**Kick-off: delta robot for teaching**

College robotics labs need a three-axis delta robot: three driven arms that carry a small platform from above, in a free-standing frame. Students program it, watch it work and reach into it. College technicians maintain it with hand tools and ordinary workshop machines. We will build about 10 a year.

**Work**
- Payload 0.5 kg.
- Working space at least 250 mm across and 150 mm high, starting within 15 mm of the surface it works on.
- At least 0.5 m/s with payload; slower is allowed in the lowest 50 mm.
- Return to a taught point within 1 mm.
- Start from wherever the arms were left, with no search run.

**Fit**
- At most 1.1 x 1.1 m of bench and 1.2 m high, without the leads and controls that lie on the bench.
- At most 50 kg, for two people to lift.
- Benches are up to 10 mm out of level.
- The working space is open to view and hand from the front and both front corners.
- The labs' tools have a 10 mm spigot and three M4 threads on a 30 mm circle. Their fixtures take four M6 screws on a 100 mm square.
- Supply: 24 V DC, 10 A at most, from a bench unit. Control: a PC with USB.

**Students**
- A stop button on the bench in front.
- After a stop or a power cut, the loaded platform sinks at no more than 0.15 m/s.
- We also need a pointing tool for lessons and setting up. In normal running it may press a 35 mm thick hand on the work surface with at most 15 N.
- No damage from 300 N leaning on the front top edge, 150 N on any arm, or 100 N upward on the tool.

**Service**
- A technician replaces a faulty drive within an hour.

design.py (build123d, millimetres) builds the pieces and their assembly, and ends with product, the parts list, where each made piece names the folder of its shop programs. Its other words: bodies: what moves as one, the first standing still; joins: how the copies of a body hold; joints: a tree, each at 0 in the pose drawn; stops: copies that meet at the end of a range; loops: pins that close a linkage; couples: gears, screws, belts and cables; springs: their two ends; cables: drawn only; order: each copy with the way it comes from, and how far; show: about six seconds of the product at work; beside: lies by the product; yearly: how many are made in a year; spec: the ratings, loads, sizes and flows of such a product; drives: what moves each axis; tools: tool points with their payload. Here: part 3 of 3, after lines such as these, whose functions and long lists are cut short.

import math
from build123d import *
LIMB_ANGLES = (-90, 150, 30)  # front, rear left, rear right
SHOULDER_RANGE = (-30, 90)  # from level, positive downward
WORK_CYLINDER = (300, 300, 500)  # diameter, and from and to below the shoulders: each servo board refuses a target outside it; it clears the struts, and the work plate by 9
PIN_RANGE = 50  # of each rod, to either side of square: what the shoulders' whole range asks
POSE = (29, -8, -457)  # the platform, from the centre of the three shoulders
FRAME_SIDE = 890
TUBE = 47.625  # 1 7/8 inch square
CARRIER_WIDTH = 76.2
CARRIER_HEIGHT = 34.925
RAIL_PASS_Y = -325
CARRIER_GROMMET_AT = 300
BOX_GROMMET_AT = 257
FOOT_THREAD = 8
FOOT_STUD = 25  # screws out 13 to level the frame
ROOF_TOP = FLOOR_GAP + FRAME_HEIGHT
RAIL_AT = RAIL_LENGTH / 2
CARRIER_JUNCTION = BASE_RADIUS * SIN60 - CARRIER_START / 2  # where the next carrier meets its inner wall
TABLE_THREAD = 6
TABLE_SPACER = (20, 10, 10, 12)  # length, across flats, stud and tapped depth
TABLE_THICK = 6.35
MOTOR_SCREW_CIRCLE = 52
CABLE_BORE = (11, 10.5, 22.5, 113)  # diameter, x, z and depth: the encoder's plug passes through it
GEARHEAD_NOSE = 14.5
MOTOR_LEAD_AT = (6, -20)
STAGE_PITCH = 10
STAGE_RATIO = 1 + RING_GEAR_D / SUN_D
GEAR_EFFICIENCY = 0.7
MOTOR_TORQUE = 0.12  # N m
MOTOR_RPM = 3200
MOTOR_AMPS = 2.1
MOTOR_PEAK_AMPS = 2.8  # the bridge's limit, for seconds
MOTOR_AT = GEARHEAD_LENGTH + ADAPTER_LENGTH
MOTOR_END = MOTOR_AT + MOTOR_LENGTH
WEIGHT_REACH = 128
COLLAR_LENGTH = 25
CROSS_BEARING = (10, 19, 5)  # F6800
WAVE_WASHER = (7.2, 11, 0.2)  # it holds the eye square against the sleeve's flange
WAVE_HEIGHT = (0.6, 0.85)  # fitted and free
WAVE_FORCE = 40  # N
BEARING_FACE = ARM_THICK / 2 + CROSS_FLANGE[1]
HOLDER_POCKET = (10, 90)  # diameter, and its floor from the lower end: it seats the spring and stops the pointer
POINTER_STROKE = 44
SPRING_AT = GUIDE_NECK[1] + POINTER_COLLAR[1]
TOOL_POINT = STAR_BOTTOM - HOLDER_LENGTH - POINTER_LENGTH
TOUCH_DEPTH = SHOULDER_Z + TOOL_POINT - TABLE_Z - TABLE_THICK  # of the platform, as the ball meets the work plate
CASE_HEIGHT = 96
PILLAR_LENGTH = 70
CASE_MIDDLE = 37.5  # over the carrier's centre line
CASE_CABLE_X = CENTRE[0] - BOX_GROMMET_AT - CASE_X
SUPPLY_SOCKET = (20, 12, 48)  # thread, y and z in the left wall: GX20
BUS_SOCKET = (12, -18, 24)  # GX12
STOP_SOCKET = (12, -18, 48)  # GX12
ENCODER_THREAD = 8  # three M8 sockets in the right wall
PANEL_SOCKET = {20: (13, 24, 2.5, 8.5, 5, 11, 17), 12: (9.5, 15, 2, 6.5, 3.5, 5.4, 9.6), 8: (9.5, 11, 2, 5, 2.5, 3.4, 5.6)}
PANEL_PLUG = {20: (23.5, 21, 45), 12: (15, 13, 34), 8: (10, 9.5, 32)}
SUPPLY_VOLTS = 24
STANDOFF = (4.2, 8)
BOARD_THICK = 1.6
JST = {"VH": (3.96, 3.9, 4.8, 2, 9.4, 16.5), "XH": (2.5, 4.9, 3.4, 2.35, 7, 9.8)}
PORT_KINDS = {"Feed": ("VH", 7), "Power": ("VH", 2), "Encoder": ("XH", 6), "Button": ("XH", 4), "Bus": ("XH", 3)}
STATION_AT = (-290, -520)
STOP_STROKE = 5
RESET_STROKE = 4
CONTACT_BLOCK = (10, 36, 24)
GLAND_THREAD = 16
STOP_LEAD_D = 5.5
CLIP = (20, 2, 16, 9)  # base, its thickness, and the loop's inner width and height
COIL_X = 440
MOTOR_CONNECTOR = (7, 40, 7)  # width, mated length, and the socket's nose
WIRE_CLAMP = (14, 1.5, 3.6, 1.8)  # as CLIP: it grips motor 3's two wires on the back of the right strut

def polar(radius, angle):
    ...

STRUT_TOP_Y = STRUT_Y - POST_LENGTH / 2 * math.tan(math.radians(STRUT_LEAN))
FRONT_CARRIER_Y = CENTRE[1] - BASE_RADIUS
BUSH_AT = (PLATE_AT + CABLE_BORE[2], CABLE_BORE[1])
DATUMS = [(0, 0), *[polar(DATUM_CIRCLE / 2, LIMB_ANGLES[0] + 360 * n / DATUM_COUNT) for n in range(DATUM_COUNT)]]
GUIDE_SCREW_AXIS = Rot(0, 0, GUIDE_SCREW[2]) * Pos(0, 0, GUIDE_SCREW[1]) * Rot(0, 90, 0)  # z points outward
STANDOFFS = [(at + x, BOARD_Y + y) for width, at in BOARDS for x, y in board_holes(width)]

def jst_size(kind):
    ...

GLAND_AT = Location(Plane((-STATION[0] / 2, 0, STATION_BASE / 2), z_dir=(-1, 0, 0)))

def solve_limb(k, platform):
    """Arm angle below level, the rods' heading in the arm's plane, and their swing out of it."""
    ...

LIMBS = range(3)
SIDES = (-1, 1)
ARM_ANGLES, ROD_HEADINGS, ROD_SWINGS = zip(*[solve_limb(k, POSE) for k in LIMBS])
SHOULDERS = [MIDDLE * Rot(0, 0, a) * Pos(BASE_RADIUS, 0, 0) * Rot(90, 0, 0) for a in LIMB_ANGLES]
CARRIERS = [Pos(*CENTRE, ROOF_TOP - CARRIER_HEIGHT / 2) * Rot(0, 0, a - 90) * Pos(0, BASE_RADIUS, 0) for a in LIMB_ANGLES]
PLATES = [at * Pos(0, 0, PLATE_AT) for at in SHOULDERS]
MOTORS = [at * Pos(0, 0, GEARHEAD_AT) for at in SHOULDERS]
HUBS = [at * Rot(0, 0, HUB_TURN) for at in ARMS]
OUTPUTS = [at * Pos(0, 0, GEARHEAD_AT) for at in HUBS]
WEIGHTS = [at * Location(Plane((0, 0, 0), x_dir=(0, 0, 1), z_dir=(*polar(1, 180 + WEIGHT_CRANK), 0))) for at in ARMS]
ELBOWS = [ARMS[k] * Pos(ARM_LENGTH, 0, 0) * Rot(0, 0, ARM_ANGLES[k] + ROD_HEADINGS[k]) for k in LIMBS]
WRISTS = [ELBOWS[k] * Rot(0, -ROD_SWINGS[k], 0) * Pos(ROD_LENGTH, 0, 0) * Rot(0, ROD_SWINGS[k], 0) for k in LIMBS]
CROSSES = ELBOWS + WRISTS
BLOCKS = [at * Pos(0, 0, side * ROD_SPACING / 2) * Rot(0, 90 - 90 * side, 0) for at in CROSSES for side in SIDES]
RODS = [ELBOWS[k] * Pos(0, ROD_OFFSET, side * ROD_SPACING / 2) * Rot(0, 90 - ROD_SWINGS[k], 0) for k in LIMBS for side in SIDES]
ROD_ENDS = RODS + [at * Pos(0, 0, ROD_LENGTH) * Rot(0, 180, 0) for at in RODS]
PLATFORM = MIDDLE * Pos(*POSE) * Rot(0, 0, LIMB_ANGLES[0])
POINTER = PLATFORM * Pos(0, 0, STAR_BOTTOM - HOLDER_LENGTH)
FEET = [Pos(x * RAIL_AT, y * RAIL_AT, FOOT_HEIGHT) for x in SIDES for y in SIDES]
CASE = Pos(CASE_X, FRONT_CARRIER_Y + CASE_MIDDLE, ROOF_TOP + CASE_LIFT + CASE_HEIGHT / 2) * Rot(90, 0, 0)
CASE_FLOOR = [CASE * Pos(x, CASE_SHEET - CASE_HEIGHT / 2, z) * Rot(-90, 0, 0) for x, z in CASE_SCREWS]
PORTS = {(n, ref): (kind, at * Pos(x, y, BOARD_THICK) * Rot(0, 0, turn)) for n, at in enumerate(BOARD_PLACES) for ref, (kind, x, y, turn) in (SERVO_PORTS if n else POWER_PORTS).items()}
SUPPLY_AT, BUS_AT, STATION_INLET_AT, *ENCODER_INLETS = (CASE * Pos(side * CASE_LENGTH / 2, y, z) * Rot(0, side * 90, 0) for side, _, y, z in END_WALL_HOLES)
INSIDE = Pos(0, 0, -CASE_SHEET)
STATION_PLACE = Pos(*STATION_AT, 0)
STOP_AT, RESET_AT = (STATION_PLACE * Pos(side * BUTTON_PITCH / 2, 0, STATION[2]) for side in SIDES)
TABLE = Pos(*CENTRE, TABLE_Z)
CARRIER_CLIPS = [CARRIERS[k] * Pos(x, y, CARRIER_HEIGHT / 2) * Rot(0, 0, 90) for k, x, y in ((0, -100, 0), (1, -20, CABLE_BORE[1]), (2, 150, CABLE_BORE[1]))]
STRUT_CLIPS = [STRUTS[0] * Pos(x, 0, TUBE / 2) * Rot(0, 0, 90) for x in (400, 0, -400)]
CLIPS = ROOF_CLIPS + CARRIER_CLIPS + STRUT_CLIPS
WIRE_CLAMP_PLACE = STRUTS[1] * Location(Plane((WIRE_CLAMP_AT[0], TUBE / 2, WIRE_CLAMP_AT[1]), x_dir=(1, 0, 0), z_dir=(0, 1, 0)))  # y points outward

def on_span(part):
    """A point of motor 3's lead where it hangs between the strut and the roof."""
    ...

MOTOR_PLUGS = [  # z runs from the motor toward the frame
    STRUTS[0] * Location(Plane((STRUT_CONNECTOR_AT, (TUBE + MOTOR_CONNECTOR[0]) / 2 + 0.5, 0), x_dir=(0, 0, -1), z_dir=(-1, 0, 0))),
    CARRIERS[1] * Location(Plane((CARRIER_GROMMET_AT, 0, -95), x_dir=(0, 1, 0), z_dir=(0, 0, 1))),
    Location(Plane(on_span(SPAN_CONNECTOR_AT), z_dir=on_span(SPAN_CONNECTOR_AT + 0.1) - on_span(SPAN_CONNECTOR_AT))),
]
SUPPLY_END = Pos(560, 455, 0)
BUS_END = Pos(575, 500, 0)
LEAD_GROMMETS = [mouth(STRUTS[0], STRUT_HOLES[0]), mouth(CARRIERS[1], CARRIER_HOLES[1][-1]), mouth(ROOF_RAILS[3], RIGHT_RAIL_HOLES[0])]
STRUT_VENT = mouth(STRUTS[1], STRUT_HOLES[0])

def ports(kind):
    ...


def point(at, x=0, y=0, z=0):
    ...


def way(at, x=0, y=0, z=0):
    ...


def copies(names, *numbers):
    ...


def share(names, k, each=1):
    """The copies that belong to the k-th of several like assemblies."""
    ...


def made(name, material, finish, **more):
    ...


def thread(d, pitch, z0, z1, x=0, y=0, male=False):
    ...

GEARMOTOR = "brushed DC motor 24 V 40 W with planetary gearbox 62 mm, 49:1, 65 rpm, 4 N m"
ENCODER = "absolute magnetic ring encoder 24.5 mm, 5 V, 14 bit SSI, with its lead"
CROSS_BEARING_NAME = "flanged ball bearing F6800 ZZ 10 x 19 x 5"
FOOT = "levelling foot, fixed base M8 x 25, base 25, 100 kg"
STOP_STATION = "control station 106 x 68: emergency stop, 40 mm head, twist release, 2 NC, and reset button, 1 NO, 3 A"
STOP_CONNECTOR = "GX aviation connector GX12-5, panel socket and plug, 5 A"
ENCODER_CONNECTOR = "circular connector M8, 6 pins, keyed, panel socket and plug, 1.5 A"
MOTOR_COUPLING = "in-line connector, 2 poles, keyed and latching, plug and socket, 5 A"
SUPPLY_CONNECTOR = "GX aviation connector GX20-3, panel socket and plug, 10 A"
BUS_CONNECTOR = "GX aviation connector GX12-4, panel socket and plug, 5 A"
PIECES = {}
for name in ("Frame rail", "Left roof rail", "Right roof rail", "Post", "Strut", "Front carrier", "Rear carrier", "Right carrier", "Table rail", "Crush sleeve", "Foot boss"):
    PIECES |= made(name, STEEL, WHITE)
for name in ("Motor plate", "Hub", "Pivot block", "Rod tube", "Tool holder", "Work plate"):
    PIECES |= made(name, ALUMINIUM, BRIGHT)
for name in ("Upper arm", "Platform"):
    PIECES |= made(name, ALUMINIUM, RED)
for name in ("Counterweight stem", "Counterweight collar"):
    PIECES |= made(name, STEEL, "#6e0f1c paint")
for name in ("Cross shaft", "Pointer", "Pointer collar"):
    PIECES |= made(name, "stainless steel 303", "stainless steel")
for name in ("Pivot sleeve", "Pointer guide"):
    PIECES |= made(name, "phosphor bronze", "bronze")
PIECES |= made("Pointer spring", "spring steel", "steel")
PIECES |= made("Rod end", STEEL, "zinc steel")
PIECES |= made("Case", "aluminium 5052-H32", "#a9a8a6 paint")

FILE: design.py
PIECES |= made("Window", "acrylic", "clear")
PIECES |= made("Power board", "FR4", "green plastic")
PIECES |= made("Servo board", "FR4", "green plastic")
for name, standard in {
    "Foot nut": "ISO4035 M8", "Plate screw": "ISO4762 M8x50", "Dowel": "ISO2338 5x12", "Hub dowel": "ISO2338 4x12", "Table screw": "ISO10642 M6x16",
    "Reader screw": "ISO7380 M3x12", "Hub set screw": "ISO4026 M5x5", "Hub screw": "ISO4762 M4x16",
    "Collar set screw": "ISO4026 M5x6", "Stem stud": "ROD M8x25", "Dome nut": "DIN1587 M5",
    "Tool screw": "ISO4762 M4x20", "Case screw": "ISO7380 M4x14", "Hook screw": "ISO7380 M4x14", "Standoff": "STANDOFF M3x8", "Board screw": "ISO7380 M3x6",
    "Pillar screw": "ISO7380 M3x8", "Guide screw": "ISO7380 M3x8", "Stem set screw": "ISO4026 M4x5", "Shoulder bearing inner": "BEARING 6805",
}.items():
    PIECES[name] = {"bought": standard}
for name, size in {"Block pin": "2 x 12", "Rod pin": "2 x 8", "Pointer pin": "2 x 10"}.items():
    PIECES[name] = {"bought": f"slotted spring pin ISO 8752 {size}", "material": "spring steel", "finish": "blackened steel", "flexible": True}
for kind, (series, pins) in PORT_KINDS.items():
    for half in ("socket", "plug"):
        PIECES[f"{kind} {half}"] = {"bought": f"JST {series} {pins}-pin keyed socket and plug, {10 if series == 'VH' else 3} A", "material": "nylon", "finish": "white plastic"}
PIECES |= {
    "Motor screw": {"bought": "ISO4762 M5x35", "finish": "zinc steel"},
    "Pivot screw": {"bought": "ISO10642 M5x25", "finish": "zinc steel"},
    "Pivot washer": {"bought": "shim ring 5 x 10 x 0.5, steel, DIN 988", "material": "steel", "finish": "steel"},
    "Wave washer": {"bought": "wave spring washer {} x {} x {}, {} N at {}, {} high unloaded".format(*WAVE_WASHER, WAVE_FORCE, *WAVE_HEIGHT),
                    "material": "spring steel", "finish": "steel", "flexible": True},
    "Table nut": {"bought": "blind rivet nut M6, flat head, sheet 0.5-3, steel, as set", "material": "steel", "finish": "zinc steel", "threads": [thread(TABLE_THREAD, 1, -4.5, -11)]},
    "Table spacer": {"bought": f"male-female hexagon standoff M6 x {TABLE_SPACER[0]} + 10, 10 across flats, steel", "material": "steel", "finish": "zinc steel",
                     "threads": [thread(TABLE_THREAD, 1, -1.5, -TABLE_SPACER[2], male=True), thread(TABLE_THREAD, 1, TABLE_SPACER[0], TABLE_SPACER[0] - TABLE_SPACER[3])]},
    "Case rivet": {"bought": "blind rivet ISO 15977 3.2 x 6, as set", "material": "aluminium", "finish": "aluminium"},
    "Foot stud": {"bought": FOOT, "material": "steel", "finish": "zinc steel", "threads": [thread(FOOT_THREAD, 1.25, FOOT_STUD, 0, male=True)]},
    "Foot base": {"bought": FOOT, "material": "nylon", "finish": "black plastic"},
    "Shoulder bearing outer": {"bought": "BEARING 6805", "finish": "blackened steel"},
    "Cross bearing outer": {"bought": CROSS_BEARING_NAME, "material": "bearing steel", "finish": "steel", "grams": 4},
    "Cross bearing inner": {"bought": CROSS_BEARING_NAME, "material": "bearing steel", "finish": "steel", "grams": 2},
    "Bore circlip": {"bought": "spiral retaining ring for a 37 bore, two turns, 3.25 x 1.44", "material": "spring steel", "finish": "blackened steel", "flexible": True},
    "Shaft circlip": {"bought": "shaft circlip DIN 471 10 x 1", "material": "spring steel", "finish": "blackened steel", "flexible": True},
    "Key": {"bought": "parallel key DIN 6885 A 5 x 5 x 25", "material": "steel", "finish": "steel"},
    "Encoder ring": {"bought": ENCODER, "material": "steel", "finish": "dark grey plastic", "grams": 6},
    "Encoder reader": {"bought": ENCODER, "material": "nylon", "finish": "black plastic", "grams": 4},
    "Gearhead": {"bought": GEARMOTOR, "material": "steel", "finish": "black paint", "grams": 430,
                 "threads": [thread(5, 0.8, 0, 10, *polar(MOTOR_SCREW_CIRCLE / 2, 90 * n)) for n in range(4)]},
    "Output shaft": {"bought": GEARMOTOR, "material": "steel", "finish": "steel", "grams": 130},
    "Middle stage": {"bought": GEARMOTOR, "material": "steel", "finish": "steel", "grams": 70},
    "Input stage": {"bought": GEARMOTOR, "material": "steel", "finish": "steel", "grams": 65},
    "Motor adapter": {"bought": GEARMOTOR, "material": "aluminium", "finish": "#e2640f paint", "grams": 100},
    "Motor can": {"bought": GEARMOTOR, "material": "steel", "finish": "zinc steel", "grams": 480},
    "Armature": {"bought": GEARMOTOR, "material": "steel", "finish": "steel", "grams": 380},
    "Motor cap": {"bought": GEARMOTOR, "material": "zinc", "finish": "#9aa0a8 paint", "grams": 70},
    "Lead outlet": {"bought": GEARMOTOR, "material": "nylon", "finish": "black plastic", "grams": 1},
    "Rivet nut": {"bought": "blind rivet nut M4, flat head, sheet 0.5-3, steel", "material": "steel", "finish": "zinc steel", "threads": [thread(4, 0.7, -5.5, -10)]},
    "Earth terminal": {"bought": "ring terminal M4, 1.5 mm2", "material": "copper", "finish": "zinc steel"},
    "Pillar": {"bought": "hex spacer M3 x 70, both ends tapped", "material": "brass", "finish": "brass",
               "threads": [thread(3, 0.5, 0, 8), thread(3, 0.5, PILLAR_LENGTH, PILLAR_LENGTH - 8)]},
    "Supply inlet": {"bought": SUPPLY_CONNECTOR, "material": "zinc", "finish": "chrome", "grams": 14, "threads": [thread(SUPPLY_SOCKET[0], 1, 13, 0, male=True)]},
    "Supply inlet nut": {"bought": "panel nut M20 x 1", "material": "brass", "finish": "chrome", "threads": [thread(SUPPLY_SOCKET[0], 1, 0, 2)]},
    "Supply lead plug": {"bought": SUPPLY_CONNECTOR, "material": "zinc", "finish": "chrome", "grams": 30, "threads": [thread(SUPPLY_SOCKET[0], 1, 4.5, 13)]},
    "Bus inlet": {"bought": BUS_CONNECTOR, "material": "zinc", "finish": "chrome", "grams": 6, "threads": [thread(BUS_SOCKET[0], 1, 9.5, 0, male=True)]},
    "Bus inlet nut": {"bought": "panel nut M12 x 1", "material": "brass", "finish": "chrome", "threads": [thread(BUS_SOCKET[0], 1, 0, 2)]},
    "Bus lead plug": {"bought": BUS_CONNECTOR, "material": "zinc", "finish": "chrome", "grams": 12, "threads": [thread(BUS_SOCKET[0], 1, 4.5, 9.5)]},
    "Bench plug": {"bought": "triple banana plug 4 mm, 19 apart, 15 A", "material": "nylon", "finish": "black plastic", "grams": 20},
    "Bus adapter": {"bought": "USB to RS-485 converter plug 5 V", "material": "ABS", "finish": "black plastic", "grams": 12},
    "Encoder inlet": {"bought": ENCODER_CONNECTOR, "material": "brass", "finish": "chrome", "grams": 4, "threads": [thread(ENCODER_THREAD, 1, 9.5, 0, male=True)]},
    "Encoder inlet nut": {"bought": "panel nut M8 x 1", "material": "brass", "finish": "chrome", "threads": [thread(ENCODER_THREAD, 1, 0, 2)]},
    "Encoder lead plug": {"bought": ENCODER_CONNECTOR, "material": "nylon", "finish": "black plastic", "grams": 5, "threads": [thread(ENCODER_THREAD, 1, 4.5, 9.5)]},
    "Stop inlet": {"bought": STOP_CONNECTOR, "material": "zinc", "finish": "chrome", "grams": 6, "threads": [thread(STOP_SOCKET[0], 1, 9.5, 0, male=True)]},
    "Stop inlet nut": {"bought": "panel nut M12 x 1", "material": "brass", "finish": "chrome", "threads": [thread(STOP_SOCKET[0], 1, 0, 2)]},
    "Stop lead plug": {"bought": STOP_CONNECTOR, "material": "zinc", "finish": "chrome", "grams": 12, "threads": [thread(STOP_SOCKET[0], 1, 4.5, 9.5)]},
    "Station base": {"bought": STOP_STATION, "material": "ABS", "finish": "grey plastic",
                     "threads": [{"male": False, "d": GLAND_THREAD, "pitch": 1.5, "from": point(GLAND_AT), "to": point(GLAND_AT, z=-8)}]},
    "Station lid": {"bought": STOP_STATION, "material": "ABS", "finish": "yellow plastic"},
    "Station gland": {"bought": "GLAND M16", "finish": "grey plastic"},
    "Stop body": {"bought": STOP_STATION, "material": "nylon", "finish": "black plastic"},
    "Stop head": {"bought": STOP_STATION, "material": "nylon", "finish": "red plastic"},
    "Stop contacts": {"bought": STOP_STATION, "material": "nylon", "finish": "black plastic"},
    "Reset body": {"bought": STOP_STATION, "material": "nylon", "finish": "black plastic"},
    "Reset button": {"bought": STOP_STATION, "material": "nylon", "finish": "blue plastic"},
    "Lead grommet": {"bought": "push-in rubber grommet 12 x 8 x 1.5", "material": "rubber", "finish": "#e8e6e8 rubber"},
    "Blind grommet": {"bought": "push-in rubber grommet 12 x 8 x 1.5, blind", "material": "rubber", "finish": "#e8e6e8 rubber"},
    "Box grommet": {"bought": "push-in rubber grommet 20 x 15 x 1.5", "material": "rubber", "finish": "black rubber"},
    "Wire tie": {"bought": "cable tie 2.5 x 100, drawn tight and cut", "material": "nylon", "finish": "white plastic"},
    "Lead tie": {"bought": "cable tie 2.5 x 100, drawn tight and cut", "material": "nylon", "finish": "white plastic"},
    "Bore bush": {"bought": "nylon sleeve 13 x 11 x 35", "material": "nylon", "finish": "white plastic"},
    "Cable clip": {"bought": "self-adhesive cable clip 16 x 9", "material": "nylon", "finish": "white plastic"},
    "Wire clamp": {"bought": "self-adhesive locking wire clamp 3.6 x 1.8, releasable", "material": "nylon", "finish": "white plastic"},
    "Coil hook": {"bought": "screw-on cable clip 20 x 36, eye M4", "material": "nylon", "finish": "white plastic"},
    "Motor plug": {"bought": MOTOR_COUPLING, "material": "nylon", "finish": "black plastic"},
    "Motor socket": {"bought": MOTOR_COUPLING, "material": "nylon", "finish": "black plastic"},
}

# ---- What moves as one, and what holds it together
BODIES, JOINS, JOINTS, LOOPS, COUPLES, DRIVES = {"frame": copies("Frame rail")}, [], [], [], [], []
RATED_TORQUE = MOTOR_TORQUE * STAGE_RATIO**3 * GEAR_EFFICIENCY
PIVOT_PIECES = "Cross bearing inner, Pivot block, Block pin, Pivot screw, Pivot sleeve, Wave washer, Pivot washer, Dome nut"


def join(kind, first, second):
    """Pairs in order; a single copy on either side meets all of the other's."""
    count = max(len(first), len(second))
    JOINS.extend([a, b, kind] for a, b in zip(first * (count // len(first)), second * (count // len(second))))


def hinge(name, on, moves, at, axis, **more):
    JOINTS.append({"name": name, "type": "hinge", "on": on, "moves": moves, "at": at, "axis": axis, **more})


ROOF = copies("Left roof rail, Right roof rail")
STATION_PIECES = copies("Station base, Station lid, Stop body, Stop head, Stop contacts, Reset body, Reset button")
for rail in copies("Frame rail", 1, 2):
    join("weld", [rail], copies("Frame rail", 3, 4))
for rail in copies("Frame rail", 5, 6):
    join("weld", [rail], ROOF)
join("weld", copies("Post, Strut", 1, 2), copies("Frame rail", 3, 4))
join("weld", copies("Post, Strut", 1, 2), ROOF)
join("weld", copies("Post", 1, 2), copies("Frame rail", 2))
join("weld", copies("Post", 1, 2), copies("Frame rail", 6))
join("weld", copies("Foot boss", 1, 2, 3, 4), copies("Frame rail", 1, 2))
join("weld", copies("Foot boss", 1, 2, 3, 4), copies("Frame rail", 3, 3, 4, 4))
CARRIER_NAMES = copies("Front carrier, Rear carrier, Right carrier")
join("weld", CARRIER_NAMES, CARRIER_NAMES[1:] + CARRIER_NAMES[:1])
join("weld", CARRIER_NAMES, [ROOF[0], "Frame rail-6", ROOF[1]])
join("weld", CARRIER_NAMES[2:], ["Frame rail-5"])
join("weld", ["Table rail-1"], copies("Frame rail", 3, 4))
join("crimp", share("Table nut", 0, 4), ["Table rail-1"])
join("crimp", share("Rivet nut", 0, 5), CARRIER_NAMES[:1] * 4 + ["Post-2"])
join("crimp", share("Case rivet", 0, 4), ["Case-1"])  # set by their mandrels
join("snap", copies("Lead grommet", 1, 2, 3) + copies("Blind grommet, Box grommet"), ["Strut-1", CARRIER_NAMES[1], ROOF[1], "Strut-2", CARRIER_NAMES[0]])
join("glue", share("Cable clip", 0, len(CLIPS)), [ROOF[0]] * 2 + ["Frame rail-6"] * 3 + CARRIER_NAMES + ["Strut-1"] * 3)
join("glue", ["Wire clamp-1"], ["Strut-2"])
join("press", copies("Standoff", *range(1, len(STANDOFFS) + 1)), ["Case-1"])
BOARD_NAMES = ["Power board-1", *copies("Servo board", 1, 2, 3)]
SOCKETS = {key: f"{kind} socket-{ports(kind).index(at) + 1}" for key, (kind, at) in PORTS.items()}
join("solder", list(SOCKETS.values()), [BOARD_NAMES[n] for n, _ in SOCKETS])

for k in LIMBS:
    n = k + 1
    BODIES[f"arm {n}"] = (share("Upper arm, Hub, Hub dowel, Output shaft, Key, Encoder ring, Shoulder bearing inner, Counterweight stem, Stem stud, Stem set screw, Counterweight collar, Collar set screw", k)
                          + share("Hub screw", k, 3) + share("Hub set screw, Cross bearing outer", k, 2))
    BODIES[f"rotor {n}"] = share("Armature", k)
    BODIES[f"input stage {n}"], BODIES[f"middle stage {n}"] = share("Input stage", k), share("Middle stage", k)
    BODIES[f"elbow shaft {n}"], BODIES[f"wrist shaft {n}"] = (share("Cross shaft, Shaft circlip", c) + share(PIVOT_PIECES, c, 2) for c in (k, k + 3))
    join("weld", share("Crush sleeve", k, 2), [CARRIER_NAMES[k]])
    join("press", share("Dowel", k, 2), share("Motor plate", k))
    join("press", share("Key", k), share("Output shaft", k))
    join("press", share("Hub dowel", k), share("Upper arm", k))
    join("glue", share("Encoder ring", k), share("Hub", k))  # retaining compound; up to its shoulder, at any angle: its zero is found on the work plate
    join("glue", share("Bore bush", k), [CARRIER_NAMES[k]])
    # The cross bearings are a light press in their bores; their flanges, the collar and the circlip take the thrust
    join("press", share("Cross bearing outer", k, 2), share("Upper arm", k))
    join("press", share("Cross bearing outer", k + 3, 2), ["Platform-1"])

    axis, pin = way(SHOULDERS[k], z=-1), way(ELBOWS[k], y=1)
    hinge(f"shoulder {n}", "frame", f"arm {n}", point(SHOULDERS[k]), axis, range=[round(limit - ARM_ANGLES[k], 2) for limit in SHOULDER_RANGE])
    driven, gears = f"shoulder {n}", share("Output shaft", k)
    for stage, (body, z) in enumerate(((f"middle stage {n}", GEARHEAD_NOSE + STAGE_PITCH), (f"input stage {n}", GEARHEAD_NOSE + 2 * STAGE_PITCH), (f"rotor {n}", MOTOR_AT))):
        hinge(body, "frame", body, point(MOTORS[k], z=z), axis)
        COUPLES.append({"follows": body, "drive": driven, "ratio": STAGE_RATIO, "between": BODIES[body] + gears, "unit": True})
        driven, gears = body, BODIES[body]
    DRIVES.append({"joint": f"shoulder {n}", "by": share("Motor can, Armature", k), "rated": round(RATED_TORQUE, 1),
                   "peak": round(RATED_TORQUE * MOTOR_PEAK_AMPS / MOTOR_AMPS, 1), "speed": round(6 * MOTOR_RPM / STAGE_RATIO**3), "brake": False})
    hinge(f"elbow {n}", f"arm {n}", f"elbow shaft {n}", point(ELBOWS[k]), axis)
    for side, r in zip("ab", (2 * k, 2 * k + 1)):
        rod = f"rod {n}{side}"
        BODIES[rod] = share("Rod tube", r) + share("Rod end, Rod pin", r) + share("Rod end, Rod pin", r + 6)
        for end in (r, r + 6):
            join("press", share("Rod pin", end), share("Rod end", end) + share("Rod tube", r))
            join("glue", share("Rod end", end), share("Rod tube", r))  # retaining compound, set on a jig that holds both eyes
        hinge(f"upper pin {n}{side}", f"elbow shaft {n}", rod, point(ROD_ENDS[r]), pin, range=[round(ROD_SWINGS[k] + limit * PIN_RANGE, 2) for limit in SIDES])
        if side == "a":
            hinge(f"lower pin {n}{side}", rod, f"wrist shaft {n}", point(ROD_ENDS[r + 6]), pin, range=[round(limit * PIN_RANGE - ROD_SWINGS[k], 2) for limit in SIDES])
        else:
            LOOPS.append({"between": [rod, f"wrist shaft {n}"], "at": point(ROD_ENDS[r + 6]), "axis": pin})
    if k == 0:
        hinge(f"wrist {n}", f"wrist shaft {n}", "platform", point(WRISTS[k]), axis)
    else:
        for side in SIDES:  # its two bearings
            LOOPS.append({"between": [f"wrist shaft {n}", "platform"], "at": point(WRISTS[k], z=side * (BEARING_FACE - CROSS_BEARING[2] / 2)), "axis": axis})
for c in range(len(CROSSES)):
    join("glue", share("Cross bearing inner, Pivot block", c, 2), share("Cross shaft", c))  # slip fits, with a retaining compound that lets go when warmed
    join("press", share("Block pin", c, 2), share("Cross shaft", c))
    join("press", share("Block pin", c, 2), share("Pivot block", c, 2))
BODIES["platform"] = copies("Platform, Tool holder, Pointer guide, Guide screw, Pointer spring") + share("Tool screw", 0, 3) + share("Cross bearing outer", 1, 6)
BODIES["pointer"] = copies("Pointer, Pointer collar, Pointer pin")
join("press", ["Pointer pin-1"], copies("Pointer, Pointer collar"))
JOINTS.append({"name": "pointer", "type": "turn-slide", "on": "platform", "moves": "pointer", "at": point(POINTER), "axis": way(POINTER, z=1), "range": {"slide": [0, POINTER_STROKE]}})
for button, at, stroke in (("Stop head", STOP_AT, STOP_STROKE), ("Reset button", RESET_AT, RESET_STROKE)):
    BODIES[button.lower()] = copies(button)
    JOINTS.append({"name": button.lower(), "type": "slide", "on": "frame", "moves": button.lower(), "at": point(at), "axis": way(at, z=-1), "range": [0, stroke]})


# ---- Order of assembly
# Every screw, stud and nut on a motor or a moving link goes in with threadlocker
# The dome nuts are tightened to 1.5 N m, which the bronze sleeves bear; the stems to 12 N m, with a strap wrench
# The rods' eyes, their sleeves and the hubs' bearing seats go together with lithium grease
def put(names, at=Pos(), x=0, y=0, z=0):
    """The copies come in along one straight move, from (x, y, z) in the frame `at`."""
    travel = math.hypot(x, y, z)
    return {"put": names, "from": way(at, x / travel, y / travel, z / travel), "travel": travel}


def from_front(names, z):
    """The copies come in through the frame's open front, z above their place."""
    return {"put": names, "path": [[0, 0, z], [0, -FRAME_SIDE, 0]]}


def first(names):
    return {"put": names}


def group(name, steps, at=Pos(), **start):
    return [{"group": name, "steps": steps}, put([f"@{name}"], at, **start)]


def cross_steps(c):
    """Two bearings, the shaft with its circlip, and a pinned block on each end."""
    at, steps = CROSSES[c], []
    for b, side in enumerate(SIDES):
        steps.append(put(share("Cross bearing outer, Cross bearing inner", 2 * c + b), at, z=12 * side))
    steps += [put(share("Cross shaft", c), at, z=-65), put(share("Shaft circlip", c), at, z=40)]
    for b in (2 * c, 2 * c + 1):
        steps += [put(share("Pivot block", b), BLOCKS[b], z=12), put(share("Block pin", b), BLOCKS[b], y=16), put(share("Pivot screw", b), BLOCKS[b], y=-28)]
    return steps


def limb_steps(k):
    at = PLATES[k]
    drive = [first(share("Gearhead, Output shaft, Middle stage, Input stage, Motor adapter, Motor can, Armature, Motor cap, Lead outlet", k)),
             put(share("Key", k), OUTPUTS[k], x=8)]
    hub = [first(share("Hub", k)), put(share("Encoder ring", k), at, z=10)]
    arm = [first(share("Upper arm", k)), *cross_steps(k), put(share("Hub dowel", k), at, z=10), *group(f"hub {k + 1}", hub, at, z=10), put(share("Hub screw", k, 3), at, z=22),
           put(share("Stem stud", k), WEIGHTS[k], z=18), put(share("Stem set screw", k), WEIGHTS[k], x=-10), put(share("Counterweight stem", k), WEIGHTS[k], z=18),
           put(share("Counterweight collar", k), WEIGHTS[k], z=30), put(share("Collar set screw", k), WEIGHTS[k], x=10)]
    return [first(share("Motor plate", k)), put(share("Dowel", k, 2), at, y=14),
            put(share("Shoulder bearing outer, Shoulder bearing inner", k), at, z=35), put(share("Bore circlip", k), at, z=28),
            # The reader's lead goes up the plate's bore first, plug foremost
            put(share("Encoder reader", k), at, z=18), put(share("Reader screw", k, 2), at, z=24),
            # A setting sleeve, over the shaft and in the bearing, centres the gearhead while its screws are tightened
            *group(f"drive {k + 1}", drive, at, z=50), put(share("Motor screw", k, 4), at, z=-40),
            *group(f"arm {k + 1}", arm, at, z=-42), put(share("Hub set screw", k, 2), HUBS[k], y=10)]


def rod_steps(r):
    steps = [first(share("Rod tube", r))]
    for end in (r, r + 6):
        steps += [put(share("Rod end", end), ROD_ENDS[end], z=-18), put(share("Rod pin", end), ROD_ENDS[end], x=12)]
    return steps


ORDER = [
    first(["Frame rail-1"]), put(copies("Frame rail", 3, 4), z=60), put(["Frame rail-2"], z=60), put(["Table rail-1"], z=60),
    put(copies("Foot boss", 1, 2, 3, 4), z=-15), put(copies("Post, Strut", 1, 2), z=40),
    # The roof is welded flat. Upside down on the long table, its six sleeves are then faced to one plane and drilled, with the dowels' and bushes' holes
    *group("roof", [first(["Frame rail-6"]), put(ROOF, z=60), put(["Frame rail-5"], z=60), *[put([name], z=60) for name in CARRIER_NAMES], put(share("Crush sleeve", 0, 6), z=40)], z=60),
    # Here the welds are ground flush and the frame powder coated, its seats masked, with a draw cord left in each cable way
    put(share("Rivet nut", 0, 4), z=15), put(["Rivet nut-5"], y=15), from_front(share("Table nut", 0, 4), 60), put(share("Bore bush", 0, 3), z=40),
    put(["Blind grommet-1"], STRUT_VENT, z=8), put(["Box grommet-1"], z=8),
    # The three motor looms, made up with both their ends, are drawn from the box grommet through the tubes in braided sleeve, socket foremost; they stay in the frame
    {"put": copies("Wire tie", 1, 2) + ["Lead tie-1"], "in_place": "tied"}, *[put(share("Lead grommet", n), at, z=8) for n, at in enumerate(LEAD_GROMMETS)],
    *[put(share("Motor socket", k), at, z=-10) for k, at in enumerate(MOTOR_PLUGS)],
]
for n in range(len(FEET)):
    ORDER += group(f"foot {n + 1}", [first(share("Foot stud, Foot base", n)), put(share("Foot nut", n), z=25)], z=-18)
ORDER += [from_front(share(name, 0, count), 60) for name, count in (("Table spacer", 4), ("Work plate", 1), ("Table screw", 4))]
for k in LIMBS:  # each limb is a tested unit with two plugs; its encoder's goes up through the carrier's bush as the limb is lifted
    ORDER += [{"group": f"limb {k + 1}", "steps": limb_steps(k)}, from_front([f"@limb {k + 1}"], -330),
              # Each plate is turned clockwise against its dowels while its screws are tightened, which keeps the three shoulders evenly spaced
              put(share("Plate screw", k, 2), z=55), put(share("Motor plug", k), MOTOR_PLUGS[k], z=-10)]
ORDER += group("platform", [
    first(["Platform-1"]), *[step for k in LIMBS for step in cross_steps(k + 3)], put(["Tool holder-1"], z=-10), put(share("Tool screw", 0, 3), z=50),
    *group("pointer", [
        first(["Pointer guide-1"]), put(["Pointer-1"], z=-105), put(["Pointer collar-1"], z=80), put(["Pointer pin-1"], POINTER, y=14), put(["Pointer spring-1"], z=75),
    ], z=-100),
    put(["Guide screw-1"], POINTER * GUIDE_SCREW_AXIS, z=12),
], z=-35)
for r in range(len(RODS)):
    at = ELBOWS[r // 2]
    sleeves, *outside = (copies(name, r + 1, r + 7) for name in ("Pivot sleeve", "Wave washer", "Pivot washer", "Dome nut"))
    ORDER += [put(sleeves, at, y=16), *group(f"rod {r + 1}", rod_steps(r), at, y=16), *[put(names, at, y=9) for names in outside]]
ORDER += [
    *group("case", [
        first(["Case-1"]), *[put(share("Case rivet", n, 2), CASE, x=12 * side) for n, side in enumerate(SIDES)], put(share("Standoff", 0, len(STANDOFFS)), CASE, z=-12),
        put(share("Pillar", 0, 4), CASE, z=80), put(share("Pillar screw", 0, 4), CASE, z=-12),
    ], z=30),
    put(["Earth terminal-1"], z=10), put(share("Case screw", 0, 4), z=16),
]
for n, name in enumerate(BOARD_NAMES):
    sockets = [socket for (board, _), socket in SOCKETS.items() if board == n]
    fitted = [put([socket, socket.replace("socket", "plug")], CASE, z=20) for socket in sockets]
    ORDER += [*group(name[:-2].lower() + (f" {n}" if n else ""), [first([name]), *fitted], CASE, z=75), put(share("Board screw", n, 4), CASE, z=70)]
ORDER += [
    put(["Supply inlet-1"], SUPPLY_AT, z=-16), put(["Supply inlet nut-1"], SUPPLY_AT, z=16), put(["Supply lead plug-1"], SUPPLY_AT, z=16),
    put(["Bus inlet-1"], BUS_AT, z=-12), put(["Bus inlet nut-1"], BUS_AT, z=12), put(["Bus lead plug-1"], BUS_AT, z=12),
    put(["Stop inlet-1"], STATION_INLET_AT, z=-12), put(["Stop inlet nut-1"], STATION_INLET_AT, z=12), put(["Stop lead plug-1"], STATION_INLET_AT, z=12),
    put(share("Encoder inlet", 0, 3), x=-12), put(share("Encoder inlet nut", 0, 3), x=12), put(share("Encoder lead plug", 0, 3), x=12),
    put(["Window-1"], CASE, z=15), put(share("Pillar screw", 1, 4), CASE, z=12),
    *[put(share("Cable clip", n), at, z=15) for n, at in enumerate(CLIPS)], put(["Wire clamp-1"], WIRE_CLAMP_PLACE, z=15), put(["Coil hook-1"], y=15), put(["Hook screw-1"], y=18),
    put(copies("Bus adapter, Bench plug"), z=20),
    *group("station", [first(STATION_PIECES), put(["Station gland-1"], GLAND_AT, z=12)], z=20),
    # Last, the pointer is set by hand into each datum hole, too lightly to lift its collar; the 21 readings give the three encoders' zeros and the plate's true place,
    #   which the servo boards keep
]


# ---- Leads
def lead(d, finish, *corners, bend=3.6):
    """A lead on the frame, from corner to corner, each rounded to `bend` diameters or as far as its two runs allow."""
    corners = [Vector(*corner) for corner in corners]
    runs = [b - a for a, b in zip(corners, corners[1:])]
    needs = [0, *[d * max(1, bend * math.tan(math.radians(a.get_angle(b)) / 2)) for a, b in zip(runs, runs[1:])], 0]
    fits = [min(1, run.length / max(a + b, 1)) for run, a, b in zip(runs, needs, needs[1:])]
    backs = [0, *[need * min(a, b) for need, a, b in zip(needs[1:], fits, fits[1:])], 0]
    through = []
    for corner, run, after, before in zip(corners, runs, backs, backs[1:]):
        along = run.normalized()
        for distance in (after, run.length - before) if run.length - before - after > 1 else (after if before else run.length,):
            through.append(["frame", [round(v, 2) for v in corner + along * distance], [round(v, 4) for v in along]])
    return {"d": d, "finish": finish, "through": through}


def in_case(*corners):
    return [point(CASE, *corner) for corner in corners]


def to_port(board, ref, height, pin=0):
    """The last two corners of a lead that comes down into a plug from `height` over the case's back."""
    kind, at = PORTS[board, ref]
    x = pin * JST[PORT_KINDS[kind][0]][0]
    return [point(at, x, 0, height - STANDOFF[1] - BOARD_THICK), point(at, x, 0, jst_size(kind)[-1])]


def into_case(x, z, low, high):
    """Up through the box grommet, (x, z) off its middle, from `low` over the carrier's centre line to `high` over the case's floor."""
    return [point(CARRIERS[0], BOX_GROMMET_AT - x, z, low), point(CASE, CASE_CABLE_X + x, high - CASE_HEIGHT / 2, CASE_MIDDLE + z)]


def through_junction(k, along, high):
    """From inside carrier k out through the hole in its inner wall."""
    return [point(CARRIERS[k], CARRIER_JUNCTION + along + 6, -10, high), point(CARRIERS[k], CARRIER_JUNCTION + along - 6, -CARRIER_WIDTH + 10, high)]


def motor_tail(k, side):
    return [point(MOTORS[k], MOTOR_LEAD_AT[0] + 2 * side, MOTOR_LEAD_AT[1] + 0.6 * side, MOTOR_END + z) for z in (2, 12)]


def encoder_tail(k, high):
    """From the reader up the plate's bore and through the bush, to `high` over the carrier."""
    return [point(PLATES[k], CABLE_BORE[1], 24, CABLE_BORE[2]), point(CARRIERS[k], *BUSH_AT, CARRIER_HEIGHT / 2 + high)]


def behind(inlet, d, straight, angle=None):
    """Away from a panel socket's solder cups: from their middle, or from the one at `angle`."""
    back, cup, circle = PANEL_SOCKET[d][3:6]
    return [point(inlet * INSIDE, *polar(0 if angle is None else circle / 2, angle or 0), -back - cup - more) for more in (0, straight)]


def before(inlet, d, straight):
    """Away from the plug in a panel socket."""
    return [point(inlet * INSIDE, z=PANEL_PLUG[d][2] + 1 + more) for more in (0, straight)]


def at_plug(k, x, *along):
    return [point(MOTOR_PLUGS[k], x, 0, z) for z in along]


def through_clip(at, reach=25):
    return [point(at, 0, y, CLIP[1] + CLIP[3] / 2) for y in (reach, -reach)]


def coil(y, pitch, top, width, height, turns=2):
    """Loops on the hook behind the right post, from their left side round and back to it."""
    return [(COIL_X - width * math.cos(math.pi * n / 4), y + pitch * n / 8, top - height - height * math.sin(math.pi * n / 4)) for n in range(8 * turns + 1)]


def over_roof(offset, d, drop_x, drop_y):
    z = ROOF_TOP + CLIP[1] + d / 2 + 0.2
    return [(-RAIL_AT - offset, -60, z), (-RAIL_AT - offset, RAIL_AT - 60, z), (60 - RAIL_AT, RAIL_AT + offset, z), (drop_x - 75, RAIL_AT + offset, z), (drop_x - 15, drop_y, z), (drop_x, drop_y, z - 70)]


RED_WIRE, BLACK_WIRE, GREY_LEAD = "#8c2a22 rubber", "black rubber", "#85878c rubber"
MATED, STATION_LEAD_X = MOTOR_CONNECTOR[1], -FRAME_SIDE / 2 - CLIP[1] - CLIP[3] / 2
CABLES = [
    lead(5, "#55565c rubber", *at_plug(2, 0, MATED, MATED + 25), *[on_span(part) for part in (0.5, 0.65, 0.8, 1)],
         point(LEAD_GROMMETS[2], z=-TUBE / 2), (RAIL_AT + 8, RAIL_PASS_Y, ROOF_TOP - CARRIER_HEIGHT / 2), (RAIL_AT - 50, RAIL_PASS_Y, ROOF_TOP - CARRIER_HEIGHT / 2),
         *through_junction(2, 0, -3), point(CARRIERS[0], -120, -6, -4), point(CARRIERS[0], 120, -6, -4), *into_case(3.6, 2.6, -4, 19), *to_port(3, "J2", 52)),
]
for side, colour in zip(SIDES, (RED_WIRE, BLACK_WIRE)):
    s = 1.1 * side
    slack = [(-262, -147, 765), (-284, -149, 769), (-304, -146, 759), (-318, -138, 733), (-345, -130, 709), (-368, -122, 706), (-388, -98, 716)]
    CABLES += [
        lead(1.8, colour, *motor_tail(0, side), *[(x + 2 * s, y + s, z + 2 * s) for x, y, z in slack], *at_plug(0, s, -18, 0), bend=7),
        lead(1.8, colour, *motor_tail(1, side), (48, 331 - s, 773 + 2 * s), (70, 344 - 1.5 * s, 798), *at_plug(1, s, -20, 0), bend=5),
        lead(1.8, colour, *motor_tail(2, side), (318 + s, -153, 753 + s), (340, -158, 759 + 1.3 * s), (364, -157, 774 + 1.3 * s),
             *[point(WIRE_CLAMP_PLACE, side * WIRE_CLAMP[2] / 4, y, WIRE_CLAMP[1] + WIRE_CLAMP[3] / 2) for y in (-22, WIRE_CLAMP[0] - s)], *at_plug(2, s, -12, 0), bend=5),
        lead(1.8, colour, *at_plug(0, s, MATED, MATED + 8), *[[v + dv for v, dv in zip(point(LEAD_GROMMETS[0], z=z), (s, 0, 0))] for z in (11, -TUBE / 2)],
             (s - RAIL_AT, STRUT_TOP_Y - 16, ROOF_TOP - TUBE / 2), (s - RAIL_AT, FRONT_CARRIER_Y - s, ROOF_TOP - CARRIER_HEIGHT / 2),
             *into_case(-4.6 + 0.7 * s, -3 - s, 0, 6), *to_port(1, "J2", 35.5 - s, side / 2), bend=7),
        lead(1.8, colour, *at_plug(1, s, MATED), point(CARRIERS[1], CARRIER_GROMMET_AT, s, 6), *[point(CARRIERS[1], x, s - 6, 6) for x in (120, 20)],
             *into_case(-0.4 - s, -6, 6, 22 + 1.5 * s), *to_port(2, "J2", 32.5, side / 2), bend=5),
    ]

CABLES += [
    lead(3.5, BLACK_WIRE, *encoder_tail(0, 30), (-10, -165, 1000), (-5, -160, 1024), *before(ENCODER_INLETS[0], ENCODER_THREAD, 40)[::-1]),
    lead(3.5, BLACK_WIRE, *encoder_tail(1, 16), *through_clip(CARRIER_CLIPS[1])[::-1], (-155, 15, 965), (-120, -50, 985), (-35, -85, 1004), *before(ENCODER_INLETS[1], ENCODER_THREAD, 40)[::-1], bend=6),
    lead(3.5, BLACK_WIRE, *encoder_tail(2, 16), *through_clip(CARRIER_CLIPS[2], 20), (285, -140, 961.5), *through_clip(CARRIER_CLIPS[0]), *before(ENCODER_INLETS[2], ENCODER_THREAD, 60)[::-1], bend=6),
    *[lead(3, BLACK_WIRE, *behind(at, ENCODER_THREAD, 10), *to_port(k + 1, "J3", 42)) for k, at in enumerate(ENCODER_INLETS)],
    *[lead(5, GREY_LEAD, *to_port(0, ref, z)[::-1], *to_port(n, "J1", z)) for n, ref, z in ((1, "J2", 46), (2, "J3", 53), (3, "J4", 60))],
    *[lead(2.4, colour, *behind(SUPPLY_AT, SUPPLY_SOCKET[0], 8, angle), *to_port(0, "J1", 38, pin)) for colour, angle, pin in ((RED_WIRE, 120, -0.5), (BLACK_WIRE, 0, 0.5))],
    lead(2.4, "#7da626 rubber", *behind(SUPPLY_AT, SUPPLY_SOCKET[0], 32, 240), *in_case((-46, -22, 45)), point(CASE_FLOOR[0], 39, 0, 2.3), point(CASE_FLOOR[0], 17, 0, 2.3)),
    lead(3, GREY_LEAD, *behind(BUS_AT, BUS_SOCKET[0], 8), *in_case((-94, -24, 38)), *to_port(0, "J6", 38)),
    lead(3.5, GREY_LEAD, *behind(STATION_INLET_AT, STOP_SOCKET[0], 18), *to_port(0, "J5", 48)),
    lead(7, GREY_LEAD, *before(SUPPLY_AT, SUPPLY_SOCKET[0], 39), *over_roof(3.8, 7, 392, 470), *coil(450.6, 7.2, 727, 46, 70),
         (400, 473, 590), (436, 462, 470), (446, 460, 295), (500, 460, 190), (505, 455, 6), point(SUPPLY_END, z=6), bend=9),
    lead(5, GREY_LEAD, *before(BUS_AT, BUS_SOCKET[0], 40), *over_roof(-5, 5, 408, 476), *coil(470, 5.2, 726, 36, 57),
         (412, 487, 610), (440, 480, 520), (450, 474, 400), (462, 472, 290), (520, 480, 170), (530, 500, 5), point(BUS_END, z=5), bend=9),
    lead(STOP_LEAD_D, GREY_LEAD, *before(STATION_INLET_AT, STOP_SOCKET[0], 30), (STATION_LEAD_X, -185, 975), (STATION_LEAD_X, STRUT_TOP_Y + 8, ROOF_TOP - TUBE - 12),
         through_clip(STRUT_CLIPS[-1], 60)[0], (STATION_LEAD_X - 5, 255, STOP_LEAD_D / 2), (-475, -100, STOP_LEAD_D / 2), (-465, STATION_AT[1], STOP_LEAD_D / 2),
         *[point(STATION_PLACE * GLAND_AT, z=z) for z in (60, -12)], bend=6),
    # In the station: the lead's four cores, and a link from the stop's common terminals to the reset button
    *[lead(1.5, colour, point(STATION_PLACE * GLAND_AT, z=-12), point(at, x, y, -10 - CONTACT_BLOCK[2] - 7), point(at, x, y, -10 - CONTACT_BLOCK[2]))
      for colour, at, x, y in ((RED_WIRE, STOP_AT, 0, 13), (BLACK_WIRE, STOP_AT, -5, -13), ("white rubber", STOP_AT, 5, -13), ("blue rubber", RESET_AT, 0, -13))],
    lead(1.5, RED_WIRE, point(STOP_AT, CONTACT_BLOCK[0], 13, -28), point(RESET_AT, -CONTACT_BLOCK[0] / 2, 13, -28)),
]


SHOW_HOVER = 380
SHOW_PLACES = [polar(WORK_CYLINDER[0] / 2, a + 60) for a in LIMB_ANGLES]


def move_to(x, y, depth, seconds):
    return {"move": {f"shoulder {k + 1}": round(solve_limb(k, (x, y, -depth))[0] - ARM_ANGLES[k], 2) for k in LIMBS}, "seconds": seconds}


product = {
    "name": "Delta robot",
    "yearly": 10,  # built to order for colleges
    "pieces": PIECES,
    "bodies": BODIES,
    "joins": JOINS,
    "joints": JOINTS,
    "stops": [{"joint": "pointer.slide", "at": at, "between": copies(f"Pointer collar, {stop}")} for at, stop in ((0, "Pointer guide"), (POINTER_STROKE, "Tool holder"))],
    "springs": [{"copy": "Pointer spring-1", "from": ["pointer", point(POINTER, z=SPRING_AT)], "to": ["platform", point(POINTER, z=HOLDER_POCKET[1])]}],
    "loops": LOOPS,
    "couples": COUPLES,
    "drives": DRIVES,
    "tools": [{"on": "Pointer-1", "at": point(PLATFORM, z=TOOL_POINT), "payload_kg": 0.5}],
    # Rails: 24 V 10 A and earth from a bench supply, by the grey 3 x 1.5 mm2 lead, the GX20 inlet and J1 of the power board, behind a 10 A fuse.
    #   Motor rail, 24 V 10 A: through the 16 A relay K1. 150 ohms across its contact keep the capacitors charged, so that it closes without inrush,
    #     and a chopper into 7.5 ohms, behind a 150 C thermal fuse, holds the rail under 28 V while the motors brake.
    #   Logic rail, 24 V 1 A: ahead of the relay, with a diode against a reversed plug; each servo board makes 5 V 0.5 A of it, from up to 72 V.
    # Stop station: by its 4-core lead, the GX12-5 inlet and J5; unplugged, it counts as pressed. One contact of the stop button drops K1. The other cuts RUN,
    #   which puts the bridges to sleep, tells the three controllers, and drops on each servo board the relay that takes its motor off the bridge and shorts it.
    #   The reset button works only if K1 has really opened, and only brings K1 and RUN back: the motors stay shorted until the PC sends a start command.
    # Common fault stop: the OK line joins all four boards. Pulled low, it drops K1 and RUN as the stop button does, and they stay out until the reset. It is pulled low by
    #   any servo board that has a fault, hangs or has lost its 5 V, by a supply over 26.3 V, and by a chopper that stays on for 0.6 s, is shorted or has lost its thermal fuse.
    # Working room: targets go to all three servo boards as x, y and z; each refuses one outside the working cylinder, and slows the platform to 0.2 m/s at its floor.
    #   A fault stop there, even with a limb jammed, runs on by 18 at most: 9 of air and 9 of the pointer's stroke.
    # Each servo board gets both rails, RUN, OK and the RS-485 pair by its feed of seven 0.5 mm2 wires (power board J2, J3, J4 to its J1), behind a 4 A fuse.
    # Motors 1, 2, 3 (2.1 A rated, limited to 2.8 A): the DRV8874 bridge of servo board 1, 2, 3, at J2, by a 2 x 0.75 mm2 loom inside the frame,
    #   with a tie behind the grommet to take a pull, and a keyed socket outside it for the motor's own plug. Motor 3's wires are clamped on the right strut.
    # Encoders 1, 2, 3 (5 V, SSI clock and data pairs): by their own shielded lead up the motor plate's bore and over the carriers to an M8 inlet of the case,
    #   and on to J3 of the same boards. They are absolute, so the limits of the range hold from power-up and nothing is homed.
    # PC: USB converter, grey bus lead, GX12-4 inlet, J6. Earth: inlet to the ring terminal on a bare spot under a case screw, and so to the frame.
    # There is no mains in the robot, no holding brake and no fan, and no lead rides on a moving link. Without power, the counterweights and the
    #   shorted motors let a loaded platform only creep.
    "cables": CABLES,
    "order": ORDER,
    "show": [
        move_to(0, 0, WORK_CYLINDER[1], 0.6), *[step for rim in SHOW_PLACES for step in (
            move_to(*rim, SHOW_HOVER, 0.4), move_to(*rim, WORK_CYLINDER[2], 0.6), move_to(*rim, SHOW_HOVER, 0.6))],
        move_to(0, 0, WORK_CYLINDER[2], 0.7), move_to(0, 0, TOUCH_DEPTH, 0.5), move_to(POSE[0], POSE[1], -POSE[2], 0.5),
    ],
    "beside": ["Bench plug-1", "Bus adapter-1", "Station gland-1", *STATION_PIECES],
    "spec": {
        "grams": 38000 + 3700,
        "volts": SUPPLY_VOLTS,
        "watts": 240,
        "loads": [  # the pointer pushed to the end of its stroke on the work plate, as each of the two takes it, a hand on a counterweight, a hand leaning on the roof, and a drive at its peak
            {"on": "Pointer-1", "newtons": 100, "way": [0, 0, 1], "at": point(PLATFORM, z=TOOL_POINT)},
            {"on": "Work plate-1", "newtons": 100, "way": [0, 0, -1], "at": point(TABLE, *DATUMS[1], TABLE_THICK)},
            {"on": "Counterweight collar-1", "newtons": 150, "way": way(WEIGHTS[0], y=-1), "at": point(WEIGHTS[0], z=WEIGHT_REACH - COLLAR_LENGTH / 2)},
            {"on": "Frame rail-5", "newtons": 300, "way": [0, 0, -1], "at": [0, -RAIL_AT, ROOF_TOP]},
            {"joint": "shoulder 1", "newton_metres": DRIVES[0]["peak"]},
        ],
    },
}
